**Project kick-off: 24-position vacuum manifold for solid phase extraction**

Water, food and drug-testing laboratories clean up samples on sorbent cartridges. They need a bench manifold that draws 24 samples through their cartridges at once, into tubes or to waste. We expect to sell 500 a year.

**What it must do**
- Each position opens, throttles and shuts on its own, by thumb and finger (20 to 150 N mm), and stays where it is set.
- Working vacuum is at least 60 kPa below atmosphere. The user reads and sets it at the manifold. Customers' pumps move about 30 L/min and can pull much deeper.
- The user can watch the drops in the tubes.
- Outlets end at least 3 mm inside the tubes. Every sample passage is at least 1 mm clear.
- Washings leave through the vacuum hose to a trap.
- When the manifold is opened and its parts are put down, the outlets stay 10 mm or more off the bench.

**What it must fit**
- Cartridges with male Luer slip tips, to ISO 80369-7.
- Round-bottomed tubes of 12, 13 and 16 mm diameter, 75 and 100 mm long. All 24 lift out together.
- Vacuum hose of 10 mm or 3/8 inch bore.
- A fume hood space 370 mm long and 150 mm deep, controls included, hose excluded.
- One person's carry: under 5 kg.

**Where it works**
- 5 to 40 °C, with water, methanol, acetonitrile and ethanol.
- Parts that the sample touches come off for rinsing or replacement. No autoclaving.

**Cost and making**
This is a mid-priced product. Cost matters, but not ahead of clean samples, and any tooling must pay back at our volume. We have the usual small instrument maker's workshop for metal and plastics, and an assembly bench. Outside suppliers cover sheet metal, castings, mouldings, printed parts, glasswork, rubber, foam, finishing and catalogue components.

# The design

## What 60 kPa and 24 samples ask

I design for 66 kPa, a tenth over the target. The lid then carries 0.066 × 255 × 91 = 1.53 kN, taken to the middle of the rim. A pump near full vacuum would load everything half as much again.

Anything repeated at each port is needed 12,000 times a year, which should pay for a mould. Most of the rest, at 500 to 2,000, should come from plate, sheet and bar.

## Getting 24 ports into 370 × 150 mm

A stopcock with its plug is 18.5 mm long, so a 19.5 mm pitch leaves 1 mm between neighbours. Handles are 27 mm across. Rows 42 mm apart leave 15 mm between them for fingers.

| Choice | Option | Result |
|---|---|---|
| Port layout | One row of 24 | 24 × 19.5 = 468 mm: too long |
| | Three rows of 8 | Lid 42 mm deeper, 184 mm with the legs alongside: too deep, and the middle row is hard to see |
| | **Two rows of 12** | Lid 278 × 142 mm |
| Chamber | Bonded acrylic | Cheap and clear, but the solvents craze it |
| | Round glass jar | Carries vacuum well, but one ring of ports needs a 149 mm pitch circle before any rim |
| | **Fused glass plates** | Clear, no glue, fits |
| Flow control | Screw valves in the lid | Fine setting, but threads hold residue and open looks like shut |
| | **Pull-off stopcocks** | Handle shows the state; rinsed or replaced singly |

## A glass box at its limit

The chamber is 270 × 106 × 142 mm, with walls and floor of 15 mm. I estimate 4.5 MPa at the corner seams at 66 kPa, still to be tested. The usual lasting stress for borosilicate is about 7 MPa.

Stress goes with 1/t²: 8 mm walls would see about 16 MPa, and 12 mm walls about 7 MPa, which leaves no reserve. Pumps pull deeper: at full vacuum the 15 mm walls see 7 × (12/15)² × 101/66 = 6.9 MPa. The bottom seams pass the walls' bending to the floor, so a 10 mm floor would see up to 6.9 × (15/10)² = 15.5 MPa; at 15 mm it sees no more than the walls. Walls and floor of 16 mm would pass 5 kg.

As 6.9 MPa again leaves no reserve, a relief valve comes in the box, with a tee for the hose between trap and pump (neither is in the model yet). It opens at 63 kPa and holds a 30 L/min pump to about 66 kPa.

## A lid that vacuum closes

A foam strip in the lid's channel lies on the rim. The atmosphere presses the lid down, so no clamps are needed. The channel straddles the rim with 1.2 mm of play.

The lid is 15 mm polypropylene (PP). Counting only the 9.9 mm between port recesses, bending at a port row is about 2.8 MPa. Four 52 mm legs stand outside the chamber and hold the lid off the bench.

## One sample path without joints in the lid

Each port is a single moulding with a female Luer above and a male Luer below. Its O-ring is squeezed about 20% radially, so the seal doesn't rely on the nut. A needle with a 1.2 mm bore wedges on below and a stopcock above.

The HDPE plug is nominally 0.1 mm tight in its PP seat, on silicone oil. Friction holds the setting, and two lugs stop it after 90°.

## One hole for waste, gauge and bleed

Every hole weakens the glass, so one 14.5 mm hole serves all three. A hollow stem passes through it, with a downward drain inside and a hose tip outside. The stem's head is 27 mm high, so the drain ends 1.5 mm above the floor; with a 22 mm head it would end 4 mm above. A valve body slides on the stem and is clamped to the glass by a nut. An O-ring seals it to the glass (24% squeeze) and another to the stem (20%).

The gauge has its own hole, upstream of the bleed. It swings at 23.5 mm radius as it is screwed in. Its axis is 24.5 mm from the wall, so it clears the glass by 1 mm.

The bleed is a PTFE ring, 0.1 mm tight on the body's spigot. A crescent in its bore uncovers a 4 mm vent by degrees.

## A rack for three diameters and two lengths

A dimple plate centres the tube bottoms under the needles, and a shelf keeps the tubes upright. One shelf has 13.5 mm holes, the other 16.5 mm; the spare lies under the dimple plate. For 75 mm tubes the dimple plate rises 15.6 mm onto clips. Clips above and below the shelf let its finger holes carry the whole rack.

## Materials and processes

| Pieces | Material | Process | What it asks of the shape |
|---|---|---|---|
| Floor, long walls, end wall, port wall | Borosilicate glass | Cut from plate, ground, fused, annealed | Square joint edges |
| Lid | PP | Milled from plate, faces left as pressed | Round channel corners |
| Gasket | Closed-cell PE foam | Die cut | Even thickness |
| Rack base, shelves, dimple plate | PP | Routed sheet | Rounded corners, stock drill sizes |
| Legs; posts | Black acetal; black PP | Turned | Thread relief on the legs' studs |
| Port fittings, needles, stopcock bodies | Medical PP | Injection moulded | Draft, even walls |
| Stopcock plugs | HDPE | Injection moulded | Cored both ends |
| Clips | Acetal | Injection moulded, at 4,500 a year | One parting |
| Stem, valve body, nut | PP | Turned; stem and body cross-drilled | Smooth seal faces |
| Bleed ring | PTFE | Turned, crescent milled | Bore sized at 23 °C |

Bought: gauge, relief valve and its tee, O-rings, 1/4-28 port nuts and M4 stainless screws.

## Building it

1. Fuse the walls to the floor, anneal, and grind the rim flat.
2. Pass the stem out through the wall. Add O-ring, body, bleed ring, stem O-ring and nut. Tighten to 1 N m, then screw in the gauge until its dial faces the front.
3. Build the rack from its base up and lower it in.
4. Fit gasket, legs, O-rings, fittings, nuts and needles to the lid.
5. Gauge seats and plugs into a large and a small half, and pair like with like. Oil the plugs, snap them into their bodies, set the lid on and seat the stopcocks.
6. Leak-test at full pump vacuum, behind a guard. Set the relief valve on a 30 L/min pump.

## Where it meets the brief, and where it doesn't

| Target | Verdict |
|---|---|
| 24 separate positions | Met: 2 × 12 ports, each with its own stopcock |
| 60 kPa | To be tested, at full vacuum. The glass is estimated at 4.5 MPa at 66 kPa, where the relief valve holds it. At full vacuum it has no reserve: if the valve is left out of the hose, the user must hold the limit by the gauge. That hazard stays open: the valve has to be built into the manifold, where it can't be left out |
| Vacuum set and read | To be tested. Full bleed should leave about 2 kPa on a 30 L/min pump. The ring has no stops, and vacuum deepens as stopcocks close. The dial faces the front, as it couldn't be read from there if it faced the hose end. The gauge's case reaches over the bleed ring, which is turned by its front and underside |
| 20 to 150 N mm | To be tested. About 100 is estimated when new, but unpaired the fit would run from 0.016 to 0.184 mm tight, or about 16 to 184 in proportion. Torque falls to about 40% as the plastics relax. Seats and plugs are gauged into a large and a small half and paired like with like: 0.1 ± 0.042 mm gives 58 to 142 new, and 23 at least when relaxed. A plug taken out for rinsing must go back into its own body. As 142 is near the limit and rests on the estimated 100, the torque of paired stopcocks has to be measured. The body stands in a Luer slip, so it is steadied by hand. Thumb and finger alone should do: the slip's hold against 142 N mm has to be tested too, and a locking collar added if it works loose |
| Drops visible | Met for the row nearest the user; the other row is seen between or through the front tubes |
| 3 mm into tubes | Depth met: 4.2 mm at worst (12 × 75 tube, before vacuum squeezes the foam). Entry is missed for 12 mm tubes: lid play, rack play and lean can add up to more than the mouth allows, so the lid is guided down by eye. A closer shelf for 12 mm tubes, and less play at lid and rack, must bring the sum inside the mouth. That alone won't do: the needles reach the mouths with the lid still 5 to 15 mm up, and the channel takes the rim only in the last 4 mm. Guides that take hold earlier, and all these fits, have to be worked out |
| 1 mm passage | Met: 1.2 mm, in the needle |
| Washings to trap | Partly met: about 1.5 mm of liquid stays below the stem and is tipped out; what the drain leaves has to be tested. The stem's drain must reach lower, or the buyer be asked whether tipping out will do |
| 10 mm off the bench | Met: 24.5 mm |
| Luer cartridges | Met: 6% taper, 8.5 mm deep |
| Tubes lifted together | Met: the clipped shelf carries the rack by two 20 mm finger holes. With one row of 75 mm tubes full and the other empty, the raised plate may tip until its post holes bind; each post needs a further groove and clip above the plate to keep it level |
| Hose | Met: 12 mm tip stretches either bore |
| 370 × 150 mm | Met: 339 × 142 mm, with lid play |
| Under 5 kg | Met: glass 3.9 + lid and stopcocks 0.56 + rack 0.24 + vacuum port 0.09 = 4.8 kg |
| Solvents, 5 to 40 °C | To be tested. Hexane or chlorinated solvents, outside the brief, would wash out the plug oil |
| Rinsing | Met: stopcocks and needles pull off, and the port fittings come out once their nuts are undone |
| Mid-priced | Not costed: the price of the whole, and the payback of the five moulds at 500 manifolds a year, have to be worked out before release |

## Open points

The model below still lacks these changes:

- Holding up release: needle entry, built-in relief valve, lower drain, clips above the raised plate

design.py (build123d, millimetres) builds the pieces and their assembly, and ends with product, the parts list, where each made piece names the folder of its shop programs. Its other words: bodies: what moves as one, the first standing still; joins: how the copies of a body hold; joints: a tree, each at 0 in the pose drawn; after: joints that move first; holds_by: the pair that keeps a setting, or hand, or load; loose: taken away before the rest moves; flexible: thin and springy; stops: copies that meet at the end of a range; order: each copy with the way it comes from, and how far; show: about six seconds of the product at work; yearly: how many are made in a year; spec: the ratings, loads, sizes and flows of such a product; tolerances: datums, sizes and fits that matter, by piece.

FILE: design.py
"""24-port vacuum manifold for solid phase extraction."""
from math import radians, tan

from build123d import *

# Chamber: borosilicate plates, fused so that no glue meets the solvents
CHAMBER_L, CHAMBER_W, RIM_Z = 270, 106, 142
WALL, FLOOR_T = 15, 15  # the seams pass the walls' bending to the floor
ARRIS = 0.5  # on each edge that a hand meets; none crosses the rim
PORT_Z, PORT_D = 30, 14.5

# Lid, gasket and legs
LID_L, LID_W, LID_T, LID_R, LID_EDGE = 278, 142, 15, 8, 2
CHANNEL_PLAY, CHANNEL_DEPTH, CHANNEL_R = 1.2, 6.8, 2  # the channel straddles the rim and clears its corners
GASKET_T, GASKET_SQUEEZE, GASKET_GRIP = 4, 1.2, 0.4  # the lid stands at the 30% squeeze that vacuum gives
LEG_D, LEG_L, LEG_X, LEG_Y, END_BREAK = 10, 52, 116, 61, 0.8
STUD_D, STUD_PITCH, STUD_L, STUD_RELIEF = 5, 0.8, 11, 1.2  # M5
LEG_TAP, LEG_DRILL = 12.2, 13.5
PORT_COUNT, PITCH, ROW_Y = 12, 19.5, 21
MARK_D = 3  # a dimple beside port 1 tells the lid's ends apart

# Luer slip faces, ISO 80369-7
LUER_TIP, LUER_MOUTH, LUER_TAPER, LUER_L = 3.96, 4.29, 0.06, 8.5
LUER_IN = 6  # wedged this deep, the cones are 0.03 tight; the hand's push takes up their scatter
HUB_D, LUG_SPAN, LUG_W, LUG_T = 6.4, 7.78, 3.2, 1.1
BORE = 2  # sample passage

# Port fittings and needle
FITTING_D, FITTING_PITCH = 6.35, 0.907  # 1/4-28 UNF
HEX_AF, FLANGE_T, FITTING_H = 11, 2.5, 8
FITTING_BORE, FITTING_TAIL, FITTING_THREAD, PORT_NUT_H = 3.2, 7.5, 10.5, 5.5
SHANK_D, SHANK_HOLE = 6.6, 6.7
PORT_SEAL, GLAND_D, GLAND_DEPTH, GLAND_LEAD = 6.5, 9, 2, 0.3  # an O-ring round the shank, squeezed 20%
NEEDLE_L, NEEDLE_HUB_D, NEEDLE_D, NEEDLE_BORE = 17.5, 6, 2.4, 1.2

# Stopcock, along its plug from the port's centre line
COCK_UP, COCK_DOWN = 17, 15
BARREL_D, BARREL_BACK, BARREL_FRONT = 11.5, -6.5, 5.5
SEAT_BIG, SEAT_SMALL, SEAT_END = 8, 7.6, -5
BAND_END, PLUG_TIGHT = -3, 0.1  # the plug runs on a film of silicone oil, and bears only round its cross hole; tools lapped to match
SEAT_LIMIT = 0.042  # plus or minus, on seat and plug, which are gauged into halves and paired like with like
LIP_D, BEAD_D, BEAD_L, PLUG_PLAY = 6.8, 7.4, 1.3, 0.2
STOPS, STOP_ANGLE, STOP_H, COCK_TURN = (0, 180), 45, 1.8, 90  # two lugs run in two notches
HANDLE_SPAN, HANDLE_T, HANDLE_H = 27, 3.2, 5
PLUG_WEB, PLUG_WALL, CORE_D, HUB_CORE = 2.2, 1.6, 4.4, 7.8  # cored to an even wall

# Rack
PLATE_L, PLATE_W, PLATE_R, BASE_T, SHELF_T, DIMPLE_T = 238, 74, 3, 4, 3, 5
BASE_LEAD = 2  # leads the rack into the chamber
TUBE_HOLE, SHELF_LEAD = 13.5, 0.5  # for 12 and 13 mm tubes
WIDE_HOLE = 16.5  # for 16 mm tubes; the shelf that is out of use lies under the dimple plate
FINGER_HOLE, FINGER_X = 20, 30
DIMPLE_D, DIMPLE_ANGLE = 9, 120
NOTCH_W, NOTCH_DEPTH, NOTCH_R = 24, 11, 6  # passes the stem's head and keys the rack
POST_D, POST_H, POST_HOLE, POST_Y = 10, 116, 10.4, 8
GROOVE_D, GROOVE_W, GROOVE_FIRST, GROOVE_PITCH, GROOVE_COUNT = 7.5, 2, 17, 19, 6
SCREW_D, SCREW_PITCH, SCREW_L, SCREW_HEAD, SCREW_SUNK, SCREW_HOLE = 4, 0.7, 12, 9, 0.3, 4.5  # M4, up through the base
POST_TAP, POST_DRILL = 10, 13
SHELF_GROOVE = 2  # the shelf lies at the third groove
CLIP_D, CLIP_T, CLIP_BORE, CLIP_MOUTH, CLIP_ARM = 14, 1.6, 7.46, 6.9, 2.2
TAB_W, TAB_H, TAB_AT = 5, 5, 6.7  # the clip's tab stands upright, clear of 16 mm tubes at any angle

# Vacuum port, along its axis from the wall's outer face
STEM_D, STEM_PITCH, STEM_BORE, STEM_PLAY = 14, 1.5, 7, 0.1  # M14 x 1.5
HEAD_D, HEAD_L, HEAD_AF, DRAIN_D = 27, 10, 17, 5  # the head brings the drain down to 1.5 above the floor
TIP_D, TIP_L = 12, 12  # for vacuum hose of 10 or 3/8 inch bore
VALVE_D, BODY_L, NUT_D, NUT_L, NUT_R = 26, 32.5, 25, 8, 2
RING_D, RING_L, RING_BREAK = 27.5, 10, 0.3  # its fine knurl stands proud of body and nut
NUT_AF, NUT_FLAT, NUT_GAP = 22, 4.5, 0.3  # spanner flats, and the ring's end play
NUT_RELIEF, NUT_RECESS = 14.5, 1.5  # room to take up the nut
ORING_CORD, RECESS_D, RECESS_DEPTH = 2.5, 20.5, 1.9  # on the glass, squeezed 24%
SEAL_CORD, SEAL_RECESS = 1.5, 16.4  # round the stem in the spigot's end, squeezed 20%
SPIGOT_D, RING_TIGHT, VENT_D, FEED_D = 21, 0.1, 4, 4.5  # the PTFE ring hugs the spigot, which seals it and holds its setting; both sized at 23 C
METER_D, METER_W, METER_DEPTH, BLEED_TURN = 20, 2.5, 1.5, 120  # a crescent in the ring's bore opens the vent by degrees
GAUGE_AT, GAUGE_RISE = 24.5, 36
GAUGE_THREAD, GAUGE_PITCH, GAUGE_IN = 9.728, 0.907, 6.5  # R1/8 made up in Rp1/8 to ISO 7-1, with PTFE tape
SPOT_D, SPOT_FLOOR, TAP_D = 12, 5.4, 3  # the stem is spot-faced under the gauge, and tapped for pressure there
CASE_D, BEZEL_D, BEZEL_L, DIAL_D, CASE_BACK, CASE_FRONT, DIAL_AT = 40, 42, 8, 37, -11, 11.5, 6
WINDOW_D, WINDOW_T, WINDOW_AT = 39, 1, 9.5
DIAL_ZERO, DIAL_SWEEP, DIAL_TICKS = -45, 270, 21

PORTS = [((i - (PORT_COUNT - 1) / 2) * PITCH, y) for y in (-ROW_Y, ROW_Y) for i in range(PORT_COUNT)]
LEGS = [(x, y) for x in (-LEG_X, LEG_X) for y in (-LEG_Y, LEG_Y)]
POST_X = (PORT_COUNT / 2 - 1) * PITCH  # between the last two tubes
POSTS = [(-POST_X, -POST_Y), (0, POST_Y), (POST_X, -POST_Y)]
FINGER_HOLES = [(-FINGER_X, 0), (FINGER_X, 0)]
GROOVES = [GROOVE_FIRST + i * GROOVE_PITCH for i in range(GROOVE_COUNT)]
WALL_H, INSIDE_L, INSIDE_W = RIM_Z - FLOOR_T, CHAMBER_L - 2 * WALL, CHAMBER_W - 2 * WALL
STUD_ROOT, STUD_LEAD = STUD_D - 1.25 * STUD_PITCH, 0.625 * STUD_PITCH
GASKET_Z = RIM_Z - GASKET_SQUEEZE
LID_Z = GASKET_Z + GASKET_T - CHANNEL_DEPTH
LID_TOP = LID_Z + LID_T
COCK_Z = LID_TOP + FITTING_H - LUER_IN + COCK_DOWN
SEAT_MID = (SEAT_BIG + SEAT_SMALL) / 2
SHANK_END = -LID_T - FITTING_TAIL
NEEDLE_Z = LID_TOP + SHANK_END - LUER_L + LUER_IN
MARK = (PORTS[0][0], -ROW_Y / 2)
BASE_TOP = FLOOR_T + BASE_T
DIMPLE_Z = BASE_TOP + SHELF_T
DIMPLE_LIFT = BASE_TOP + GROOVE_FIRST + CLIP_T - DIMPLE_Z  # on clips in the first groove it brings 75 mm tubes up to the needles
SHELF_Z = BASE_TOP + GROOVES[SHELF_GROOVE] + CLIP_T
LOCK_GROOVE = SHELF_Z + SHELF_T - BASE_TOP  # clips over the shelf let its finger holes carry the rack
# Under the shelf, over it, and the dimple plate's three parked in the top groove: height of the flat face, and the way the tab points
CLIP_LEVELS = [(SHELF_Z, -1), (SHELF_Z + SHELF_T, 1), (BASE_TOP + GROOVES[-1] + CLIP_T, -1)]
CLIPS = [(x, y, z, tab) for z, tab in CLIP_LEVELS for x, y in POSTS]
VENT_AT = BODY_L + RING_L / 2
METER_OFF = (SPIGOT_D - METER_D) / 2 + METER_DEPTH
NUT_AT = BODY_L + RING_L + NUT_GAP  # the nut bears on the spigot and clamps the body to the glass
THREAD_FROM = NUT_AT + 0.5
TIP_AT = NUT_AT + NUT_L + 1
DRAIN_AT = -WALL - DRAIN_D / 2 - 2
BORE_END, BORE_POINT = DRAIN_AT - 2, STEM_BORE / 2 * tan(radians(20))
GAUGE_REACH = GAUGE_RISE - VALVE_D / 2 + GAUGE_IN
DIMPLE_DEPTH = DIMPLE_D / 2 / tan(radians(DIMPLE_ANGLE / 2))
LUER_ROOT, LUER_FLOOR = LUER_TIP + LUER_TAPER * LUER_L, LUER_MOUTH - LUER_TAPER * LUER_L
ON_BASE, FROM_TOP = (Align.CENTER, Align.CENTER, Align.MIN), (Align.CENTER, Align.CENTER, Align.MAX)


def section(points, plane=Plane.XZ):
    """Half section of a round piece from (diameter, height) pairs."""
    with BuildSketch(plane) as half:
        with BuildLine():
            Polyline([(d / 2, h) for d, h in points], close=True)
        make_face()
    return half.sketch


def sector(inner_d, outer_d, start, angle, plane):
    """Part of a ring."""
    with BuildSketch(plane) as arc:
        with BuildLine():
            inner = CenterArc((0, 0), inner_d / 2, start, angle)
            outer = CenterArc((0, 0), outer_d / 2, start, angle)
            Line(inner @ 0, outer @ 0)
            Line(inner @ 1, outer @ 1)
        make_face()
    return arc.sketch


def channel(grow=0):
    """Outline of the lid's channel and of the gasket in it."""
    play = CHANNEL_PLAY + grow
    with BuildSketch() as ring:
        RectangleRounded(CHAMBER_L + 2 * play, CHAMBER_W + 2 * play, CHANNEL_R)
        RectangleRounded(INSIDE_L - 2 * play, INSIDE_W - 2 * play, CHANNEL_R, mode=Mode.SUBTRACT)
    return ring.sketch


def make_floor():
    with BuildPart() as floor:
        Box(INSIDE_L, CHAMBER_W, FLOOR_T, align=ON_BASE)
        chamfer(floor.edges().filter_by(Axis.X).group_by(Axis.Z)[0], ARRIS)
    return floor.part


def make_long_wall():
    with BuildPart() as wall:
        Box(INSIDE_L, WALL_H, WALL, align=ON_BASE)
        chamfer(wall.edges().filter_by(Axis.X).group_by(Axis.Y)[-1], ARRIS)
    return wall.part


def make_end_wall():
    with BuildPart() as wall:
        Box(CHAMBER_W, RIM_Z, WALL, align=ON_BASE)
        chamfer(wall.edges().group_by(Axis.Z)[-1], ARRIS)
        with BuildSketch(Plane.YZ):
            Polygon((RIM_Z / 2 - ARRIS, 0), (RIM_Z / 2, 0), (RIM_Z / 2, ARRIS), align=None)
        extrude(amount=INSIDE_W / 2, both=True, mode=Mode.SUBTRACT)
    return wall.part


def make_port_wall():
    with BuildPart() as wall:
        add(make_end_wall())
        with Locations((0, PORT_Z - RIM_Z / 2)):
            Hole(PORT_D / 2)
    return wall.part


def make_lid():
    with BuildPart() as lid:
        with BuildSketch():
            RectangleRounded(LID_L, LID_W, LID_R)
        extrude(amount=LID_T)
        fillet(lid.edges().group_by(Axis.Z)[-1], LID_EDGE)
        extrude(channel(), CHANNEL_DEPTH, dir=(0, 0, 1), mode=Mode.SUBTRACT)
        with Locations([(x, y, LID_T) for x, y in PORTS]):
            CounterBoreHole(SHANK_HOLE / 2, GLAND_D / 2, GLAND_DEPTH)
            CounterSinkHole(SHANK_HOLE / 2, GLAND_D / 2 + GLAND_LEAD, counter_sink_angle=90)
        with Locations((*MARK, LID_T)):
            Cone(0, MARK_D / 2, MARK_D / 2, align=FROM_TOP, mode=Mode.SUBTRACT)
        with Locations(LEGS):
            Cylinder(STUD_D / 2, LEG_TAP, align=ON_BASE, mode=Mode.SUBTRACT)
            Cylinder((STUD_D - STUD_PITCH) / 2, LEG_DRILL, align=ON_BASE, mode=Mode.SUBTRACT)
    return lid.part


def make_gasket():
    with BuildPart() as gasket:
        extrude(channel(GASKET_GRIP), GASKET_T, dir=(0, 0, 1))
    return gasket.part


def make_leg():
    with BuildPart() as leg:
        revolve(section([(0, -STUD_L), (STUD_ROOT, -STUD_L), (STUD_D, STUD_LEAD - STUD_L), (STUD_D, -STUD_RELIEF), (STUD_ROOT, -STUD_RELIEF),
                         (STUD_ROOT, 0), (LEG_D, 0), (LEG_D, LEG_L), (0, LEG_L)]), Axis.Z)
        chamfer(leg.edges().sort_by(Axis.Z)[-1], END_BREAK)
    return leg.part


def make_port_fitting():
    """Bulkhead in one piece, so the sample meets no joint: female Luer on a hexagon flange, threaded shank, male Luer."""
    tip = SHANK_END - LUER_L
    with BuildPart() as fitting:
        with BuildSketch():
            RegularPolygon(HEX_AF / 2, 6, major_radius=False)
        extrude(amount=FLANGE_T, taper=1)
        revolve(section([(0, tip), (LUER_TIP, tip), (LUER_ROOT, SHANK_END), (FITTING_D, SHANK_END), (FITTING_D, SHANK_END + FITTING_THREAD),
                         (SHANK_D, 0), (HUB_D, FITTING_H), (0, FITTING_H)]), Axis.Z)
        revolve(section([(0, tip), (BORE + 0.3, tip), (FITTING_BORE, FITTING_H - LUER_L - 0.5), (LUER_FLOOR, FITTING_H - LUER_L),
                         (LUER_MOUTH, FITTING_H), (0, FITTING_H)]), Axis.Z, mode=Mode.SUBTRACT)
    return fitting.part


def make_port_nut():
    """Bought: clamps the fitting to the lid"""
    with BuildPart() as nut:
        with BuildSketch():
            RegularPolygon(HEX_AF / 2, 6, major_radius=False)
        extrude(amount=PORT_NUT_H)
        Hole(FITTING_D / 2)
    return nut.part


def make_needle():
    """Female Luer hub and a spout that ends inside the tube"""
    throat = -LUER_L - 2
    with BuildPart() as needle:
        revolve(section([(LUER_MOUTH, 0), (NEEDLE_HUB_D, 0), (NEEDLE_HUB_D - 0.4, -LUER_L - 0.4), (NEEDLE_D + 0.5, throat - 0.4),
                         (NEEDLE_D, -NEEDLE_L), (NEEDLE_BORE, -NEEDLE_L), (NEEDLE_BORE + 0.3, throat), (LUER_FLOOR, -LUER_L)]), Axis.Z)
    return needle.part


def plug_seat():
    """Section of the barrel's tapered bore and retaining lip."""
    return section([(0, BARREL_BACK), (LIP_D, BARREL_BACK), (LIP_D, SEAT_END - 0.7), (SEAT_SMALL, SEAT_END),
                    (SEAT_BIG, BARREL_FRONT), (0, BARREL_FRONT)], Plane.ZX)


def make_stopcock_body():
    """Female Luer with lock lugs above the barrel, male Luer below."""
    root, floor = LUER_L - COCK_DOWN, COCK_UP - LUER_L
    with BuildPart() as body:
        with BuildSketch(Plane.XY.offset(COCK_UP)):
            Circle(LUG_SPAN / 2)
            Rectangle(LUG_W, LUG_SPAN + 1, mode=Mode.INTERSECT)
        extrude(amount=-LUG_T)
        revolve(section([(0, -COCK_DOWN), (LUER_TIP, -COCK_DOWN), (LUER_ROOT, root), (HUB_D, root),
                         (HUB_D, COCK_UP), (0, COCK_UP)]), Axis.Z)
        with BuildSketch(Plane.YZ) as barrel:
            Circle(BARREL_D / 2)
        for end in BARREL_BACK, BARREL_FRONT:
            extrude(barrel.sketch, end, taper=1)
        revolve(plug_seat(), Axis.X, mode=Mode.SUBTRACT)
        revolve(section([(0, -COCK_DOWN), (BORE + 0.3, -COCK_DOWN), (BORE, 0), (BORE + 0.3, floor - 0.5), (LUER_FLOOR, floor),
                         (LUER_MOUTH, COCK_UP), (0, COCK_UP)]), Axis.Z, mode=Mode.SUBTRACT)
        for start in STOPS:
            notch = sector(LIP_D, BARREL_D + 1, start, STOP_ANGLE + COCK_TURN, Plane.YZ.offset(BARREL_FRONT))
            extrude(notch, STOP_H + PLUG_PLAY, dir=(-1, 0, 0), mode=Mode.SUBTRACT)
    return body.part


def make_stopcock_plug():
    """Tapered plug, cored from both ends; the cross hole lies along the T handle."""
    bead, top = BARREL_BACK - PLUG_PLAY, BARREL_FRONT + HANDLE_H
    neck = LIP_D - 2 * PLUG_PLAY
    band = SEAT_SMALL + (SEAT_BIG - SEAT_SMALL) * (BAND_END - SEAT_END) / (BARREL_FRONT - SEAT_END)
    with BuildPart() as plug:
        with BuildSketch(Plane.XY.offset(BARREL_FRONT)) as handle:
            Circle(BARREL_D / 2)
            SlotOverall(HANDLE_SPAN, HANDLE_T)
            fillet([v for v in handle.vertices() if abs(v.Y) > 1 and abs(v.X) < BARREL_D / 2], 1)
        extrude(amount=HANDLE_H, taper=1)
        revolve(section([(0, bead - BEAD_L), (neck - 0.2, bead - BEAD_L), (BEAD_D, bead - 0.3), (BEAD_D, bead), (neck, bead), (neck, BAND_END),
                         (band + PLUG_TIGHT, BAND_END), (SEAT_BIG + PLUG_TIGHT, BARREL_FRONT), (0, BARREL_FRONT)]), Axis.Z)
        for start in STOPS:
            lug = sector(LIP_D, BARREL_D, start, STOP_ANGLE, Plane.XY.offset(BARREL_FRONT))
            extrude(lug, STOP_H, dir=(0, 0, -1))
        revolve(section([(0, PLUG_WEB), (CORE_D, PLUG_WEB), (CORE_D + 0.2, BARREL_FRONT + PLUG_WALL), (HUB_CORE, BARREL_FRONT + PLUG_WALL),
                         (HUB_CORE + 0.2, top), (0, top)]), Axis.Z, mode=Mode.SUBTRACT)
        revolve(section([(0, -PLUG_WEB), (CORE_D, -PLUG_WEB), (CORE_D + 0.2, bead - BEAD_L), (0, bead - BEAD_L)]),
                Axis.Z, mode=Mode.SUBTRACT)
        floors = (-PLUG_WEB, PLUG_WEB, BARREL_FRONT + PLUG_WALL)
        fillet([e for z in floors for e in plug.edges().filter_by_position(Axis.Z, z - 0.01, z + 0.01)], 0.5)
        with Locations(Plane.YZ):
            Hole(BORE / 2)
    return plug.part


def rack_plate():
    """Outline of the rack's plates; all pass the stem's head."""
    with BuildSketch() as plate:
        RectangleRounded(PLATE_L, PLATE_W, PLATE_R)
        with Locations((PLATE_L / 2, 0)):
            RectangleRounded(2 * NOTCH_DEPTH, NOTCH_W, NOTCH_R, mode=Mode.SUBTRACT)
    return plate.sketch


def make_rack_base():
    with BuildPart() as base:
        extrude(rack_plate(), BASE_T, dir=(0, 0, 1))
        chamfer(base.edges().group_by(Axis.Z)[0], BASE_LEAD)
        with Locations([Location((x, y, 0), (180, 0, 0)) for x, y in POSTS]):
            CounterSinkHole(SCREW_HOLE / 2, SCREW_HEAD / 2 + SCREW_SUNK, BASE_T, 90)
    return base.part


def make_dimple_plate():
    with BuildPart() as plate:
        extrude(rack_plate(), DIMPLE_T, dir=(0, 0, 1))
        with Locations(POSTS):
            Hole(POST_HOLE / 2)
        with Locations([(x, y, DIMPLE_T) for x, y in PORTS]):
            Cone(0, DIMPLE_D / 2, DIMPLE_DEPTH, align=FROM_TOP, mode=Mode.SUBTRACT)
    return plate.part


def make_shelf(tube_hole=TUBE_HOLE):
    with BuildPart() as shelf:
        extrude(rack_plate(), SHELF_T, dir=(0, 0, 1))
        for places, d in (PORTS, tube_hole), (POSTS, POST_HOLE), (FINGER_HOLES, FINGER_HOLE):
            with Locations(places):
                Hole(d / 2)
        chamfer(shelf.faces().sort_by(Axis.Z)[-1].edges(), SHELF_LEAD)
    return shelf.part


def make_wide_shelf():
    return make_shelf(WIDE_HOLE)


def make_post():
    with BuildPart() as post:
        core = SCREW_D - SCREW_PITCH
        revolve(section([(SCREW_D, 0), (POST_D, 0), (POST_D, POST_H), (0, POST_H), (0, POST_DRILL + 0.3 * core), (core, POST_DRILL),
                         (core, POST_TAP), (SCREW_D, POST_TAP)]), Axis.Z)
        chamfer(post.edges().sort_by(Axis.Z)[-1], END_BREAK)
        for z in *GROOVES, LOCK_GROOVE:
            revolve(section([(GROOVE_D, z), (POST_D, z), (POST_D, z + GROOVE_W), (GROOVE_D, z + GROOVE_W)]), Axis.Z, mode=Mode.SUBTRACT)
    return post.part


def make_screw():
    """Bought: ISO 10642."""
    with BuildPart() as screw:
        revolve(section([(0, 0), (SCREW_HEAD, 0), (SCREW_D, (SCREW_D - SCREW_HEAD) / 2), (SCREW_D, -SCREW_L), (0, -SCREW_L)]), Axis.Z)
        with BuildSketch():
            RegularPolygon(1.25, 6, major_radius=False)
        extrude(amount=-1.8, mode=Mode.SUBTRACT)
    return screw.part


def make_clip():
    """C-clip with a flared mouth and a finger tab"""
    with BuildPart() as clip:
        with BuildSketch():
            Circle(CLIP_D / 2)
            Circle(CLIP_BORE / 2, mode=Mode.SUBTRACT)
            for start in (-15, 115):  # reliefs leave three prongs and two spring arms
                add(sector(CLIP_BORE - 1, CLIP_D - 2 * CLIP_ARM, start, 80, Plane.XY), mode=Mode.SUBTRACT)
            jaw = [(CLIP_MOUTH / 2, 0), (CLIP_MOUTH / 2, -2.5), (CLIP_MOUTH / 2 + 1.6, -CLIP_D / 2)]
            Polygon(*[(-x, y) for x, y in jaw], *jaw[::-1], align=None, mode=Mode.SUBTRACT)
        extrude(amount=CLIP_T)
        with BuildSketch():
            with Locations((0, TAB_AT)):
                Rectangle(TAB_W, CLIP_T)
        extrude(amount=TAB_H, taper=1)
    return clip.part


def stem_outline():
    back, end = -WALL - HEAD_L, TIP_AT + TIP_L
    return [(0, back), (HEAD_D, back), (HEAD_D, -WALL), (STEM_D, -WALL), (STEM_D, TIP_AT - 1), (TIP_D, TIP_AT), (TIP_D, end - 3), (TIP_D - 2.5, end), (0, end)]


def make_stem():
    """Hollow bolt: waste enters under the head. Gauge and bleed each have a hole of their own, which drains into the bore; the gauge's is upstream."""
    with BuildPart() as stem:
        revolve(section(stem_outline()), Axis.Z)
        split(bisect_by=Plane.YZ.offset(HEAD_AF / 2), keep=Keep.BOTTOM)
        split(bisect_by=Plane.YZ.offset(-HEAD_AF / 2), keep=Keep.TOP)
        with Locations((0, 0, TIP_AT + TIP_L)):
            CounterSinkHole(STEM_BORE / 2, STEM_BORE / 2 + 0.4, TIP_AT + TIP_L - BORE_END, 60)
        revolve(section([(0, BORE_END - BORE_POINT), (STEM_BORE, BORE_END), (0, BORE_END)]), Axis.Z, mode=Mode.SUBTRACT)
        with Locations(Location((0, 0, DRAIN_AT), (90, 0, 0))):
            Cylinder(DRAIN_D / 2, HEAD_D, align=ON_BASE, mode=Mode.SUBTRACT)
        for d, floor, along in (SPOT_D, SPOT_FLOOR, GAUGE_AT), (TAP_D, 0, GAUGE_AT), (FEED_D, 0, VENT_AT):
            with Locations(Location((0, floor, along), (-90, 0, 0))):
                Cylinder(d / 2, STEM_D, align=ON_BASE, mode=Mode.SUBTRACT)
    return stem.part


def make_o_ring(bore, cord):
    with BuildPart() as ring:
        Torus((bore + cord) / 2, cord / 2)
    return ring.part


def make_valve_body():
    """Sleeve that slides on the stem, with an O-ring at each end, the gauge port, and a vented spigot for the bleed ring."""
    spigot, bore, gland = SPIGOT_D + RING_TIGHT, STEM_D + STEM_PLAY, NUT_AT - GLAND_DEPTH
    with BuildPart() as body:
        revolve(section([(RECESS_D, 0), (VALVE_D, 0), (VALVE_D, BODY_L), (spigot, BODY_L), (spigot, NUT_AT), (SEAL_RECESS, NUT_AT),
                         (SEAL_RECESS, gland), (bore, gland), (bore, RECESS_DEPTH), (RECESS_D, RECESS_DEPTH)]), Axis.Z)
        chamfer(body.faces().sort_by(Axis.Z)[-1].edges(), GLAND_LEAD)
        for d, along in (GAUGE_THREAD, GAUGE_AT), (VENT_D, VENT_AT):
            with Locations(Location((0, 0, along), (-90, 0, 0))):
                Cylinder(d / 2, VALVE_D, align=ON_BASE, mode=Mode.SUBTRACT)
    return body.part


def make_bleed_ring():
    """Knurled; the knurl is left undrawn"""
    with BuildPart() as ring:
        Cylinder(RING_D / 2, RING_L, align=ON_BASE)
        Hole(SPIGOT_D / 2)
        chamfer(ring.edges().filter_by(GeomType.CIRCLE), RING_BREAK)
        with Locations((0, METER_OFF, RING_L / 2)):
            Cylinder(METER_D / 2, METER_W, mode=Mode.SUBTRACT)
        with Locations(Location((0, 0, RING_L / 2), (-90, 0, 0))):
            Cylinder(VENT_D / 2, RING_D, align=ON_BASE, mode=Mode.SUBTRACT)
    return ring.part


def make_nut():
    with BuildPart() as nut:
        Cylinder(NUT_D / 2, NUT_L, align=ON_BASE)
        fillet(nut.edges().sort_by(Axis.Z)[-1], NUT_R)
        Hole(STEM_D / 2)
        Cylinder(NUT_RELIEF / 2, NUT_RECESS, align=ON_BASE, mode=Mode.SUBTRACT)
        with BuildSketch(Plane.XY.offset(NUT_L)):
            Circle(NUT_D)
            Rectangle(NUT_AF, NUT_D + 1, mode=Mode.SUBTRACT)
        extrude(amount=-NUT_FLAT, mode=Mode.SUBTRACT)
    return nut.part


def make_gauge():
    """Bought: case, bezel and R1/8 socket, about the dial's axis."""
    seam = CASE_FRONT - BEZEL_L
    with BuildPart() as gauge:
        revolve(section([(0, CASE_BACK), (CASE_D - 2, CASE_BACK), (CASE_D, CASE_BACK + 1), (CASE_D, seam), (CASE_D + 0.6, seam),
                         (CASE_D + 0.6, CASE_FRONT - 3), (BEZEL_D, CASE_FRONT - 2), (BEZEL_D, CASE_FRONT - 1), (BEZEL_D - 2, CASE_FRONT),
                         (DIAL_D, CASE_FRONT), (DIAL_D, DIAL_AT), (0, DIAL_AT)]), Axis.Z)
        with Locations((0, 0, WINDOW_AT)):
            Cylinder(WINDOW_D / 2, WINDOW_T, align=ON_BASE, mode=Mode.SUBTRACT)
        with BuildSketch(Plane.XZ.offset(CASE_D / 2 - 2)):
            Rectangle(11, 11)
        extrude(amount=GAUGE_RISE - VALVE_D / 2 - CASE_D / 2 + 1)
        with Locations(Plane.XZ.offset(CASE_D / 2)):
            Cylinder(GAUGE_THREAD / 2, GAUGE_REACH - CASE_D / 2, align=ON_BASE)
        with Locations(Plane.XZ.offset(GAUGE_REACH)):
            Hole(TAP_D / 2, 10)
    return gauge.part


def make_gauge_dial():
    with BuildPart() as dial:
        Cylinder(DIAL_D / 2, 0.6, align=ON_BASE)
        Hole(1)
        with BuildSketch(Plane.XY.offset(0.6)):
            with PolarLocations(DIAL_D / 2 - 3.5, DIAL_TICKS, DIAL_ZERO, DIAL_SWEEP, endpoint=True):
                Rectangle(2.5, 0.4)
            with PolarLocations(DIAL_D / 2 - 4.5, 6, DIAL_ZERO, DIAL_SWEEP, endpoint=True):
                Rectangle(4.5, 0.7)
        extrude(amount=-0.3, mode=Mode.SUBTRACT)
    return dial.part


def make_gauge_pointer():
    with BuildPart() as pointer:
        Cylinder(0.95, 1.5, align=ON_BASE)
        with BuildSketch(Plane.XY.offset(1.5)):
            Polygon((-6, -1.2), (15, -0.3), (15, 0.3), (-6, 1.2), align=None)
            Circle(2)
        extrude(amount=0.5)
    return pointer.part


def make_gauge_window():
    with BuildPart() as window:
        Cylinder(WINDOW_D / 2, WINDOW_T, align=ON_BASE)
    return window.part


def on_port(along, rise=0):
    """Place on the vacuum port's axis: z points out of the wall, y up."""
    return Plane.YZ.shift_origin((0, 0, PORT_Z + rise)).offset(CHAMBER_L / 2 + along).location


def on_gauge(along=0):
    """Place on the dial's axis: z points to the front, y up."""
    return on_port(GAUGE_AT, GAUGE_RISE) * Rot(0, -90, 0) * Location((0, 0, along))


if __name__ == "__main__":
    long_wall, leg, post, screw, clip = make_long_wall(), make_leg(), make_post(), make_screw(), make_clip()
    fitting, seal, nut, needle = make_port_fitting(), make_o_ring(PORT_SEAL, SEAL_CORD), make_port_nut(), make_needle()
    body, plug = make_stopcock_body(), make_stopcock_plug()
    assembly = Compound(children=[
        Location((0, 0, 0)) * make_floor(),  # Floor-1
        *[Location((0, y, FLOOR_T + WALL_H / 2), (90, 0, 0)) * long_wall for y in (-INSIDE_W / 2, CHAMBER_W / 2)],  # Long wall
        Location((-INSIDE_L / 2, 0, RIM_Z / 2), (90, -90, 0)) * make_end_wall(),  # End wall-1
        Location((INSIDE_L / 2, 0, RIM_Z / 2), (90, 90, 0)) * make_port_wall(),  # Port wall-1
        on_port(0) * make_stem(),  # Vacuum stem-1
        on_port(RECESS_DEPTH / 2) * make_o_ring(STEM_D, ORING_CORD),  # O-ring-1
        on_port(0) * make_valve_body(),  # Valve body-1
        on_port(BODY_L) * Rot(0, 0, -BLEED_TURN) * make_bleed_ring(),  # Bleed ring-1
        on_port(NUT_AT - GLAND_DEPTH + SEAL_CORD / 2) * make_o_ring(STEM_D, SEAL_CORD),  # Stem O-ring-1
        on_port(NUT_AT) * Rot(0, 0, 90) * make_nut(),  # Retaining nut-1
        on_gauge() * make_gauge(),  # Gauge-1
        on_gauge(DIAL_AT) * make_gauge_dial(),  # Gauge dial-1
        on_gauge(DIAL_AT) * Rot(0, 0, DIAL_ZERO) * make_gauge_pointer(),  # Gauge pointer-1
        on_gauge(WINDOW_AT) * make_gauge_window(),  # Gauge window-1
        Location((0, 0, FLOOR_T)) * make_rack_base(),  # Rack base-1
        *[Location((x, y, BASE_TOP)) * post for x, y in POSTS],  # Post
        *[Location((x, y, FLOOR_T + SCREW_SUNK), (180, 0, 0)) * screw for x, y in POSTS],  # Post screw
        Location((0, 0, BASE_TOP)) * make_wide_shelf(),  # Wide shelf-1
        Location((0, 0, DIMPLE_Z)) * make_dimple_plate(),  # Dimple plate-1
        *[Location((x, y, z), (0, 180 * (tab < 0), 0)) * clip for x, y, z, tab in CLIPS],  # Clip
        Location((0, 0, SHELF_Z)) * make_shelf(),  # Shelf-1
        Location((0, 0, LID_Z)) * make_lid(),  # Lid-1
        Location((0, 0, GASKET_Z)) * make_gasket(),  # Gasket-1
        *[Location((x, y, LID_Z), (180, 0, 0)) * leg for x, y in LEGS],  # Leg
        *[Location((x, y, LID_TOP)) * fitting for x, y in PORTS],  # Port fitting
        *[Location((x, y, LID_TOP - GLAND_DEPTH + SEAL_CORD / 2)) * seal for x, y in PORTS],  # Port O-ring
        *[Location((x, y, LID_Z - PORT_NUT_H)) * nut for x, y in PORTS],  # Port nut
        *[Location((x, y, NEEDLE_Z)) * needle for x, y in PORTS],  # Needle
        *[Location((x, y, COCK_Z)) * body for x, y in PORTS],  # Stopcock body
        *[Location((x, y, COCK_Z), (90, 90, 0)) * plug for x, y in PORTS],  # Stopcock plug
    ])


def copies(name, count=len(PORTS)):
    return [f"{name}-{i + 1}" for i in range(count)]


def made(folder, material, finish, *threads):
    piece = {"folder": folder, "material": material, "finish": finish}
    return {**piece, "threads": list(threads)} if threads else piece


def thread(male, d, pitch, start, end):
    return {"male": male, "d": d, "pitch": pitch, "from": list(start), "to": list(end)}


GLASS, WHITE, NATURAL = "borosilicate glass 3.3", "#f1eee8 plastic", "#ece8e2 plastic"
GAUGE = "vacuum gauge 40 mm, 0 to -100 kPa, bottom entry R1/8, stainless socket and tube"
LEG_THREAD = thread(True, STUD_D, STUD_PITCH, (0, 0, -STUD_L), (0, 0, -STUD_RELIEF))
SHANK_THREAD = thread(True, FITTING_D, FITTING_PITCH, (0, 0, SHANK_END), (0, 0, SHANK_END + FITTING_THREAD))
BODIES, PLUGS = copies("Stopcock body"), copies("Stopcock plug")
FITTINGS, SEALS, NUTS, NEEDLES = copies("Port fitting"), copies("Port O-ring"), copies("Port nut"), copies("Needle")
CLIP_COPIES, CLIP_PULLS = copies("Clip", len(CLIPS)), [f"clip pull {i + 1}" for i in range(len(CLIPS))]
CLIPPED = [[clip, f"Post-{i % len(POSTS) + 1}"] for i, clip in enumerate(CLIP_COPIES)]
COCKS = [f"cock {i + 1}" for i in range(len(PORTS))]
LAST = PORT_COUNT - 1  # the front port at the gauge end
LAST_X, LAST_Y = PORTS[LAST]
OUTSIDE = CHAMBER_L / 2
RING_X, TIP_X = OUTSIDE + VENT_AT, OUTSIDE + TIP_AT + TIP_L
VACUUM_BAR, LID_OFF, RACK_OFF, SHELF_OFF, PLATE_OFF, CLIP_OFF = -0.66, 180, WALL_H + 5, 75, POST_H + 4, 55
RACK_OUT = {"lid lift": LID_OFF, "rack lift": RACK_OFF}
UNCLIPPED = {**RACK_OUT, **dict.fromkeys(CLIP_PULLS, CLIP_OFF), "shelf lift": SHELF_OFF}
UP, DOWN, OUT, IN, BACK, FRONT = [0, 0, 1], [0, 0, -1], [1, 0, 0], [-1, 0, 0], [0, 1, 0], [0, -1, 0]

product = {
    "name": "24-port solid phase extraction vacuum manifold",
    "yearly": 500,
    "pieces": {
        "Floor": made("floor", GLASS, "clear"),
        "Long wall": made("long_wall", GLASS, "clear"),
        "End wall": made("end_wall", GLASS, "clear"),
        "Port wall": made("port_wall", GLASS, "clear"),
        "Lid": made("lid", "PP", WHITE, *[thread(False, STUD_D, STUD_PITCH, (x, y, 0), (x, y, LEG_TAP)) for x, y in LEGS]),
        "Gasket": made("gasket", "foam", "white"),  # closed-cell polyethylene of 70 kg/m3
        "Leg": made("leg", "acetal (POM)", "black plastic", LEG_THREAD),
        "Port fitting": made("port_fitting", "PP medical", NATURAL, SHANK_THREAD),
        "Port O-ring": {"bought": f"ORING {PORT_SEAL}x{SEAL_CORD}", "material": "rubber EPDM", "finish": "black rubber"},
        "Port nut": {"bought": "hexagon nut 1/4-28 UNF, polypropylene", "material": "PP", "finish": NATURAL, "grams": 0.4,
                     "threads": [thread(False, FITTING_D, FITTING_PITCH, (0, 0, 0), (0, 0, PORT_NUT_H))]},
        "Needle": made("needle", "PP medical", "clear"),
        "Stopcock body": made("stopcock_body", "PP medical", WHITE),
        "Stopcock plug": made("stopcock_plug", "HDPE", WHITE),
        "Rack base": made("rack_base", "PP", WHITE),
        "Post": made("post", "PP", "black plastic", thread(False, SCREW_D, SCREW_PITCH, (0, 0, 0), (0, 0, POST_TAP))),
        "Post screw": {"bought": f"ISO10642 M{SCREW_D}x{SCREW_L}", "material": "stainless steel 316", "finish": "stainless steel"},
        "Clip": {**made("clip", "acetal (POM)", WHITE), "flexible": True},
        "Shelf": made("shelf", "PP", WHITE),
        "Wide shelf": made("wide_shelf", "PP", WHITE),
        "Dimple plate": made("dimple_plate", "PP", WHITE),
        "Vacuum stem": made("vacuum_stem", "PP", NATURAL, thread(True, STEM_D, STEM_PITCH, (0, 0, THREAD_FROM), (0, 0, TIP_AT))),
        "O-ring": {"bought": f"ORING {STEM_D}x{ORING_CORD}", "material": "rubber FFKM", "finish": "black rubber"},
        "Valve body": made("valve_body", "PP", NATURAL,
                           thread(False, GAUGE_THREAD, GAUGE_PITCH, (0, VALVE_D / 2, GAUGE_AT), (0, STEM_D / 2, GAUGE_AT))),
        "Bleed ring": made("bleed_ring", "PTFE", WHITE),
        "Stem O-ring": {"bought": f"ORING {STEM_D}x{SEAL_CORD}", "material": "rubber FFKM", "finish": "black rubber"},
        "Retaining nut": made("retaining_nut", "PP", NATURAL, thread(False, STEM_D, STEM_PITCH, (0, 0, NUT_RECESS), (0, 0, NUT_L))),
        # The gauge is one unit: a polished stainless case on a 316 socket, with its Bourdon tube and gearing undrawn
        "Gauge": {"bought": GAUGE, "finish": "chrome", "material": "stainless steel 316", "grams": 55,
                  "threads": [thread(True, GAUGE_THREAD, GAUGE_PITCH, (0, VALVE_D / 2 + 1 - GAUGE_RISE, 0), (0, -GAUGE_REACH, 0))]},
        "Gauge dial": {"bought": GAUGE, "finish": "white paint", "material": "aluminium 5052-H32", "grams": 2},
        "Gauge pointer": {"bought": GAUGE, "finish": "black paint", "material": "aluminium 5052-H32", "grams": 0.1},
        "Gauge window": {"bought": GAUGE, "finish": "clear", "material": "glass", "grams": 3},
    },
    "tolerances": {
        "Stopcock body": {"features": [{"at": [0, SEAT_MID / 2, 0], "size": [-SEAT_LIMIT, SEAT_LIMIT]}]},
        "Stopcock plug": {"features": [{"at": [0, (SEAT_MID + PLUG_TIGHT) / 2, 0], "size": [-SEAT_LIMIT, SEAT_LIMIT]}]},
    },
    "bodies": {
        "chamber": ["Floor-1"],
        "lid": ["Lid-1", "Gasket-1", *copies("Leg", 4), *FITTINGS, *SEALS, *NUTS, *NEEDLES, *[b for b in BODIES if b != BODIES[LAST]]],
        "stopcock": [BODIES[LAST]],
        "rack": ["Rack base-1", *copies("Post", 3), *copies("Post screw", 3)],
        **{f"clip {i + 1}": [clip] for i, clip in enumerate(CLIP_COPIES)},
        "shelf": ["Shelf-1"],
        "dimple plate": ["Dimple plate-1"],
        "wide shelf": ["Wide shelf-1"],
        "ring": ["Bleed ring-1"],
        "pointer": ["Gauge pointer-1"],
        **{f"plug {i + 1}": [plug] for i, plug in enumerate(PLUGS)},
    },
    "joins": [
        *[[wall, "Floor-1", "weld"] for wall in ("Long wall-1", "Long wall-2", "End wall-1", "Port wall-1")],
        *[[end, side, "weld"] for end in ("End wall-1", "Port wall-1") for side in copies("Long wall", 2)],
        ["Gasket-1", "Lid-1", "press"],
        *[[body, fitting, "press"] for body, fitting in zip(BODIES, FITTINGS) if body != BODIES[LAST]],  # a Luer taper wedged by hand
        *[[needle, fitting, "press"] for needle, fitting in zip(NEEDLES, FITTINGS)],  # a Luer taper wedged by hand
        *[[plug, body, "snap"] for plug, body in zip(PLUGS, BODIES)],  # the bead only keeps the plug in, and it still turns
    ],
    "joints": [
        {"name": "lid lift", "type": "slide", "on": "chamber", "moves": "lid", "at": [0, 0, RIM_Z], "axis": UP, "range": [0, LID_OFF], "loose": True},
        {"name": "rack lift", "type": "slide", "on": "chamber", "moves": "rack", "at": [0, 0, FLOOR_T], "axis": UP, "range": [0, RACK_OFF], "loose": True,
         "after": {"lid lift": LID_OFF}},
        *[{"name": CLIP_PULLS[i], "type": "slide", "on": "rack", "moves": f"clip {i + 1}", "at": [x, y, z], "axis": BACK, "range": [0, CLIP_OFF], "loose": True,
           "after": RACK_OUT, "holds_by": CLIPPED[i]} for i, (x, y, z, _) in enumerate(CLIPS)],  # each snaps out of its groove
        {"name": "shelf lift", "type": "slide", "on": "rack", "moves": "shelf", "at": [0, POST_Y, SHELF_Z], "axis": UP, "range": [0, SHELF_OFF], "loose": True,
         "after": {**RACK_OUT, **dict.fromkeys(CLIP_PULLS[len(POSTS):], CLIP_OFF)}},
        {"name": "dimple plate lift", "type": "slide", "on": "rack", "moves": "dimple plate", "at": [0, POST_Y, DIMPLE_Z], "axis": UP, "range": [0, PLATE_OFF],
         "loose": True, "after": UNCLIPPED},
        {"name": "wide shelf lift", "type": "slide", "on": "rack", "moves": "wide shelf", "at": [0, POST_Y, BASE_TOP], "axis": UP, "range": [0, PLATE_OFF],
         "loose": True, "after": {**UNCLIPPED, "dimple plate lift": PLATE_OFF}},
        {"name": "stopcock pull", "type": "slide", "on": "lid", "moves": "stopcock", "at": [LAST_X, LAST_Y, LID_TOP + FITTING_H], "axis": UP,
         "range": [0, 15], "loose": True, "holds_by": [BODIES[LAST], FITTINGS[LAST]]},
        {"name": "bleed", "type": "hinge", "on": "chamber", "moves": "ring", "at": [RING_X, 0, PORT_Z], "axis": OUT,
         "holds_by": ["Bleed ring-1", "Valve body-1"]},
        {"name": "reading", "type": "hinge", "on": "chamber", "moves": "pointer", "at": [OUTSIDE + GAUGE_AT, -DIAL_AT, PORT_Z + GAUGE_RISE],
         "axis": FRONT, "range": [0, DIAL_SWEEP], "holds_by": "load"},
        *[{"name": COCKS[i], "type": "hinge", "on": "stopcock" if i == LAST else "lid", "moves": f"plug {i + 1}", "at": [x, y, COCK_Z], "axis": OUT,
           "range": [0, COCK_TURN], "holds_by": [PLUGS[i], BODIES[i]]} for i, (x, y) in enumerate(PORTS)],
    ],
    "stops": [{"joint": cock, "at": end, "between": [plug, body]} for cock, plug, body in zip(COCKS, PLUGS, BODIES) for end in (0, COCK_TURN)],
    "order": [
        {"put": ["Floor-1"]},
        {"put": copies("Long wall", 2), "from": UP, "travel": 20},
        {"put": ["End wall-1"], "from": IN, "travel": 20},
        {"put": ["Port wall-1"], "from": OUT, "travel": 20},  # then the chamber is fused and annealed, and its rim ground flat
        {"put": ["Vacuum stem-1"], "path": [[-83, 0, 0], [0, 0, WALL_H]]},
        {"put": ["O-ring-1"], "from": OUT, "travel": 70},
        {"put": ["Valve body-1"], "from": OUT, "travel": 70},  # its vent is set over the stem's, which turns the drain down and the gauge port up
        {"put": ["Bleed ring-1"], "from": OUT, "travel": 40},
        {"put": ["Stem O-ring-1"], "from": OUT, "travel": 30},
        {"put": ["Retaining nut-1"], "from": OUT, "travel": 30},  # 1 N m, while an upright spanner holds the stem's head
        {"put": ["Gauge-1", "Gauge dial-1", "Gauge pointer-1", "Gauge window-1"], "from": UP, "travel": 15},
        {"group": "rack", "steps": [
            {"put": ["Rack base-1"]},
            {"put": copies("Post screw", 3), "from": DOWN, "travel": 20},
            {"put": copies("Post", 3), "from": UP, "travel": 15},
            {"put": ["Wide shelf-1"], "from": UP, "travel": PLATE_OFF},
            {"put": ["Dimple plate-1"], "from": UP, "travel": PLATE_OFF},
            {"put": CLIP_COPIES[:len(POSTS)], "from": BACK, "travel": 15},
            {"put": ["Shelf-1"], "from": UP, "travel": SHELF_OFF},
            {"put": CLIP_COPIES[len(POSTS):], "from": BACK, "travel": 15}]},
        {"put": ["@rack"], "from": UP, "travel": WALL_H + 5},
        *[step for i, (body, plug) in enumerate(zip(BODIES, PLUGS)) for step in [
            {"group": COCKS[i], "steps": [{"put": [body]}, {"put": [plug], "from": OUT, "travel": 16}]}]],
        {"group": "lid", "steps": [
            {"put": ["Lid-1"]},
            {"put": ["Gasket-1"], "from": DOWN, "travel": 15},
            {"put": copies("Leg", 4), "from": DOWN, "travel": 15},
            {"put": SEALS, "from": UP, "travel": 5},
            {"put": FITTINGS, "from": UP, "travel": 35},
            {"put": NUTS, "from": DOWN, "travel": 20},
            {"put": NEEDLES, "from": DOWN, "travel": 10}]},
        {"put": ["@lid"], "from": UP, "travel": 70},
        *[{"put": [f"@{cock}"], "from": UP, "travel": 15} for cock in COCKS],
    ],
    "show": [
        {"move": {"reading": 178}, "seconds": 1},
        {"move": {**{cock: COCK_TURN for cock in COCKS}, "reading": 130}, "seconds": 1.5},
        {"move": {**{cock: 0 for cock in COCKS}, "reading": 178}, "seconds": 1},
        {"move": {"bleed": BLEED_TURN, "reading": 8}, "seconds": 1},
        {"move": {"reading": 0}, "seconds": 0.4},  # the pump stops
        {"move": {"lid lift": 70}, "seconds": 1.2},
    ],
    "spec": {
        "size": [TIP_X + LID_L / 2, LID_W, COCK_Z + COCK_UP],
        "mates": [["Stopcock body-1", "luer female"], ["Stopcock body-1", "luer male"], [FITTINGS[LAST], "luer female"],
                  ["Port fitting-1", "luer male"], ["Shelf-1", "13x100 hole"], ["Wide shelf-1", "16x100 hole"]],
        "wetted": ["Stopcock body-1", "Stopcock plug-1", "Port fitting-1", "Needle-1", "Floor-1", "Long wall-1", "End wall-1", "Port wall-1", "Rack base-1",
                   "Wide shelf-1", "Dimple plate-1", "Post-1", "Post screw-1", "Vacuum stem-1", "O-ring-1", "Stem O-ring-1", "Valve body-1", "Gauge-1"],
        "meets": ["water", "ethanol", "methanol", "acetonitrile"], "range_c": [5, 40], "bar": VACUUM_BAR,
        "loads": [{"in": "Long wall-1", "bar": VACUUM_BAR}],
        "flows": [
            {"of": "water", "bar": VACUUM_BAR, "in": [LAST_X, LAST_Y, COCK_Z + COCK_UP - 2], "out": [TIP_X - 2, 0, PORT_Z],
             "open": {COCKS[LAST]: COCK_TURN}, "shut": {COCKS[LAST]: 0}, "bore": 1},
            {"of": "air", "bar": VACUUM_BAR, "in": [RING_X, 0, PORT_Z + RING_D / 2 - 1], "out": [TIP_X - 2, 0, PORT_Z],
             "open": {"bleed": BLEED_TURN}, "shut": {"bleed": 0}, "bore": 2},
        ],
        "acts": [
            {"act": "hose on barb", "mate": "vacuum hose, 10 bore", "from": 0, "to": TIP_L, "grip": "Vacuum stem-1", "at": [TIP_X, 0, PORT_Z],
             "hold": "Valve body-1", "by": ["rubber hose stretched over the tip"], "curve": [[0, 0], [3, 20], [TIP_L, 45]], "source": "worked"},
            {"act": "luer slip", "joint": "stopcock pull", "from": 15, "to": 0, "grip": BODIES[LAST], "at": [LAST_X, LAST_Y, COCK_Z + 11],
             "hold": "Lid-1", "by": [[BODIES[LAST], FITTINGS[LAST]]], "curve": [[15, 0], [0.5, 0], [0, 25]], "source": "worked"},
            {"act": "luer slip", "mate": "SPE cartridge, luer male", "from": 0, "to": LUER_IN, "grip": BODIES[LAST], "at": [LAST_X, LAST_Y, COCK_Z + COCK_UP],
             "hold": "Lid-1", "by": ["the cartridge's taper wedges in the hub"], "curve": [[0, 0], [LUER_IN - 0.5, 0], [LUER_IN, 25]], "source": "worked"},
            {"act": "open stopcock", "joint": COCKS[LAST], "from": 0, "to": COCK_TURN, "grip": PLUGS[LAST],
             "at": [LAST_X + BARREL_FRONT + HANDLE_H / 2, LAST_Y - HANDLE_SPAN / 2 + 3, COCK_Z], "hold": BODIES[LAST],
             "by": [[PLUGS[LAST], BODIES[LAST]], "silicone oil"], "curve": [[0, 0], [2, 100], [6, 85], [88, 85], [90, 110]], "source": "worked"},
            {"act": "open bleed", "joint": "bleed", "from": 0, "to": BLEED_TURN, "grip": "Bleed ring-1", "at": [RING_X, 0, PORT_Z], "hold": "Floor-1",
             "by": [["Bleed ring-1", "Valve body-1"]], "curve": [[0, 0], [2, 170], [6, 150], [BLEED_TURN, 150]], "source": "worked"},
            {"act": "lift", "joint": "lid lift", "from": 0, "to": 70, "grip": "Lid-1", "at": [0, 5 - LID_W / 2, LID_Z], "hold": "Floor-1",
             "by": ["weight"], "curve": [[0, 0], [1, 5.4], [70, 5.4]], "source": "worked"},
            {"act": "lift", "joint": "rack lift", "from": 0, "to": RACK_OFF, "grip": "Post-2", "at": [0, POST_Y, BASE_TOP + POST_H - 8], "hold": "Floor-1",
             "by": ["weight"], "curve": [[0, 0], [1, 2.3], [RACK_OFF, 2.3]], "source": "worked"},
            {"act": "pull clip", "joint": "clip pull 5", "from": 0, "to": CLIP_OFF, "grip": "Clip-5", "at": [0, POST_Y + TAB_AT, SHELF_Z + SHELF_T + TAB_H / 2],
             "hold": "Post-2", "by": [["Clip-5", "Post-2"]], "curve": [[0, 0], [0.7, 5], [2, 2.5], [3.5, 0], [CLIP_OFF, 0]], "source": "worked"},
            {"act": "lift", "joint": "shelf lift", "from": 0, "to": SHELF_OFF, "grip": "Shelf-1", "at": [0, 3 - PLATE_W / 2, SHELF_Z + SHELF_T / 2],
             "hold": "Rack base-1", "by": ["weight"], "curve": [[0, 0], [1, 0.35], [SHELF_OFF, 0.35]], "source": "worked"},
            {"act": "lift", "joint": "dimple plate lift", "from": 0, "to": DIMPLE_LIFT, "grip": "Dimple plate-1", "at": [0, -PLATE_W / 2, DIMPLE_Z + DIMPLE_T / 2],
             "hold": "Rack base-1", "by": ["weight"], "curve": [[0, 0], [1, 0.75], [DIMPLE_LIFT, 0.75]], "source": "worked"},
            {"act": "tube from hole", "mate": "13x100 tube", "from": 0, "to": 60, "grip": "Shelf-1", "at": [LAST_X, LAST_Y, SHELF_Z + SHELF_T],
             "hold": "Rack base-1", "by": ["weight"], "curve": [[0, 0], [1, 0.15], [60, 0.15]], "source": "worked"},
        ],
    },
}
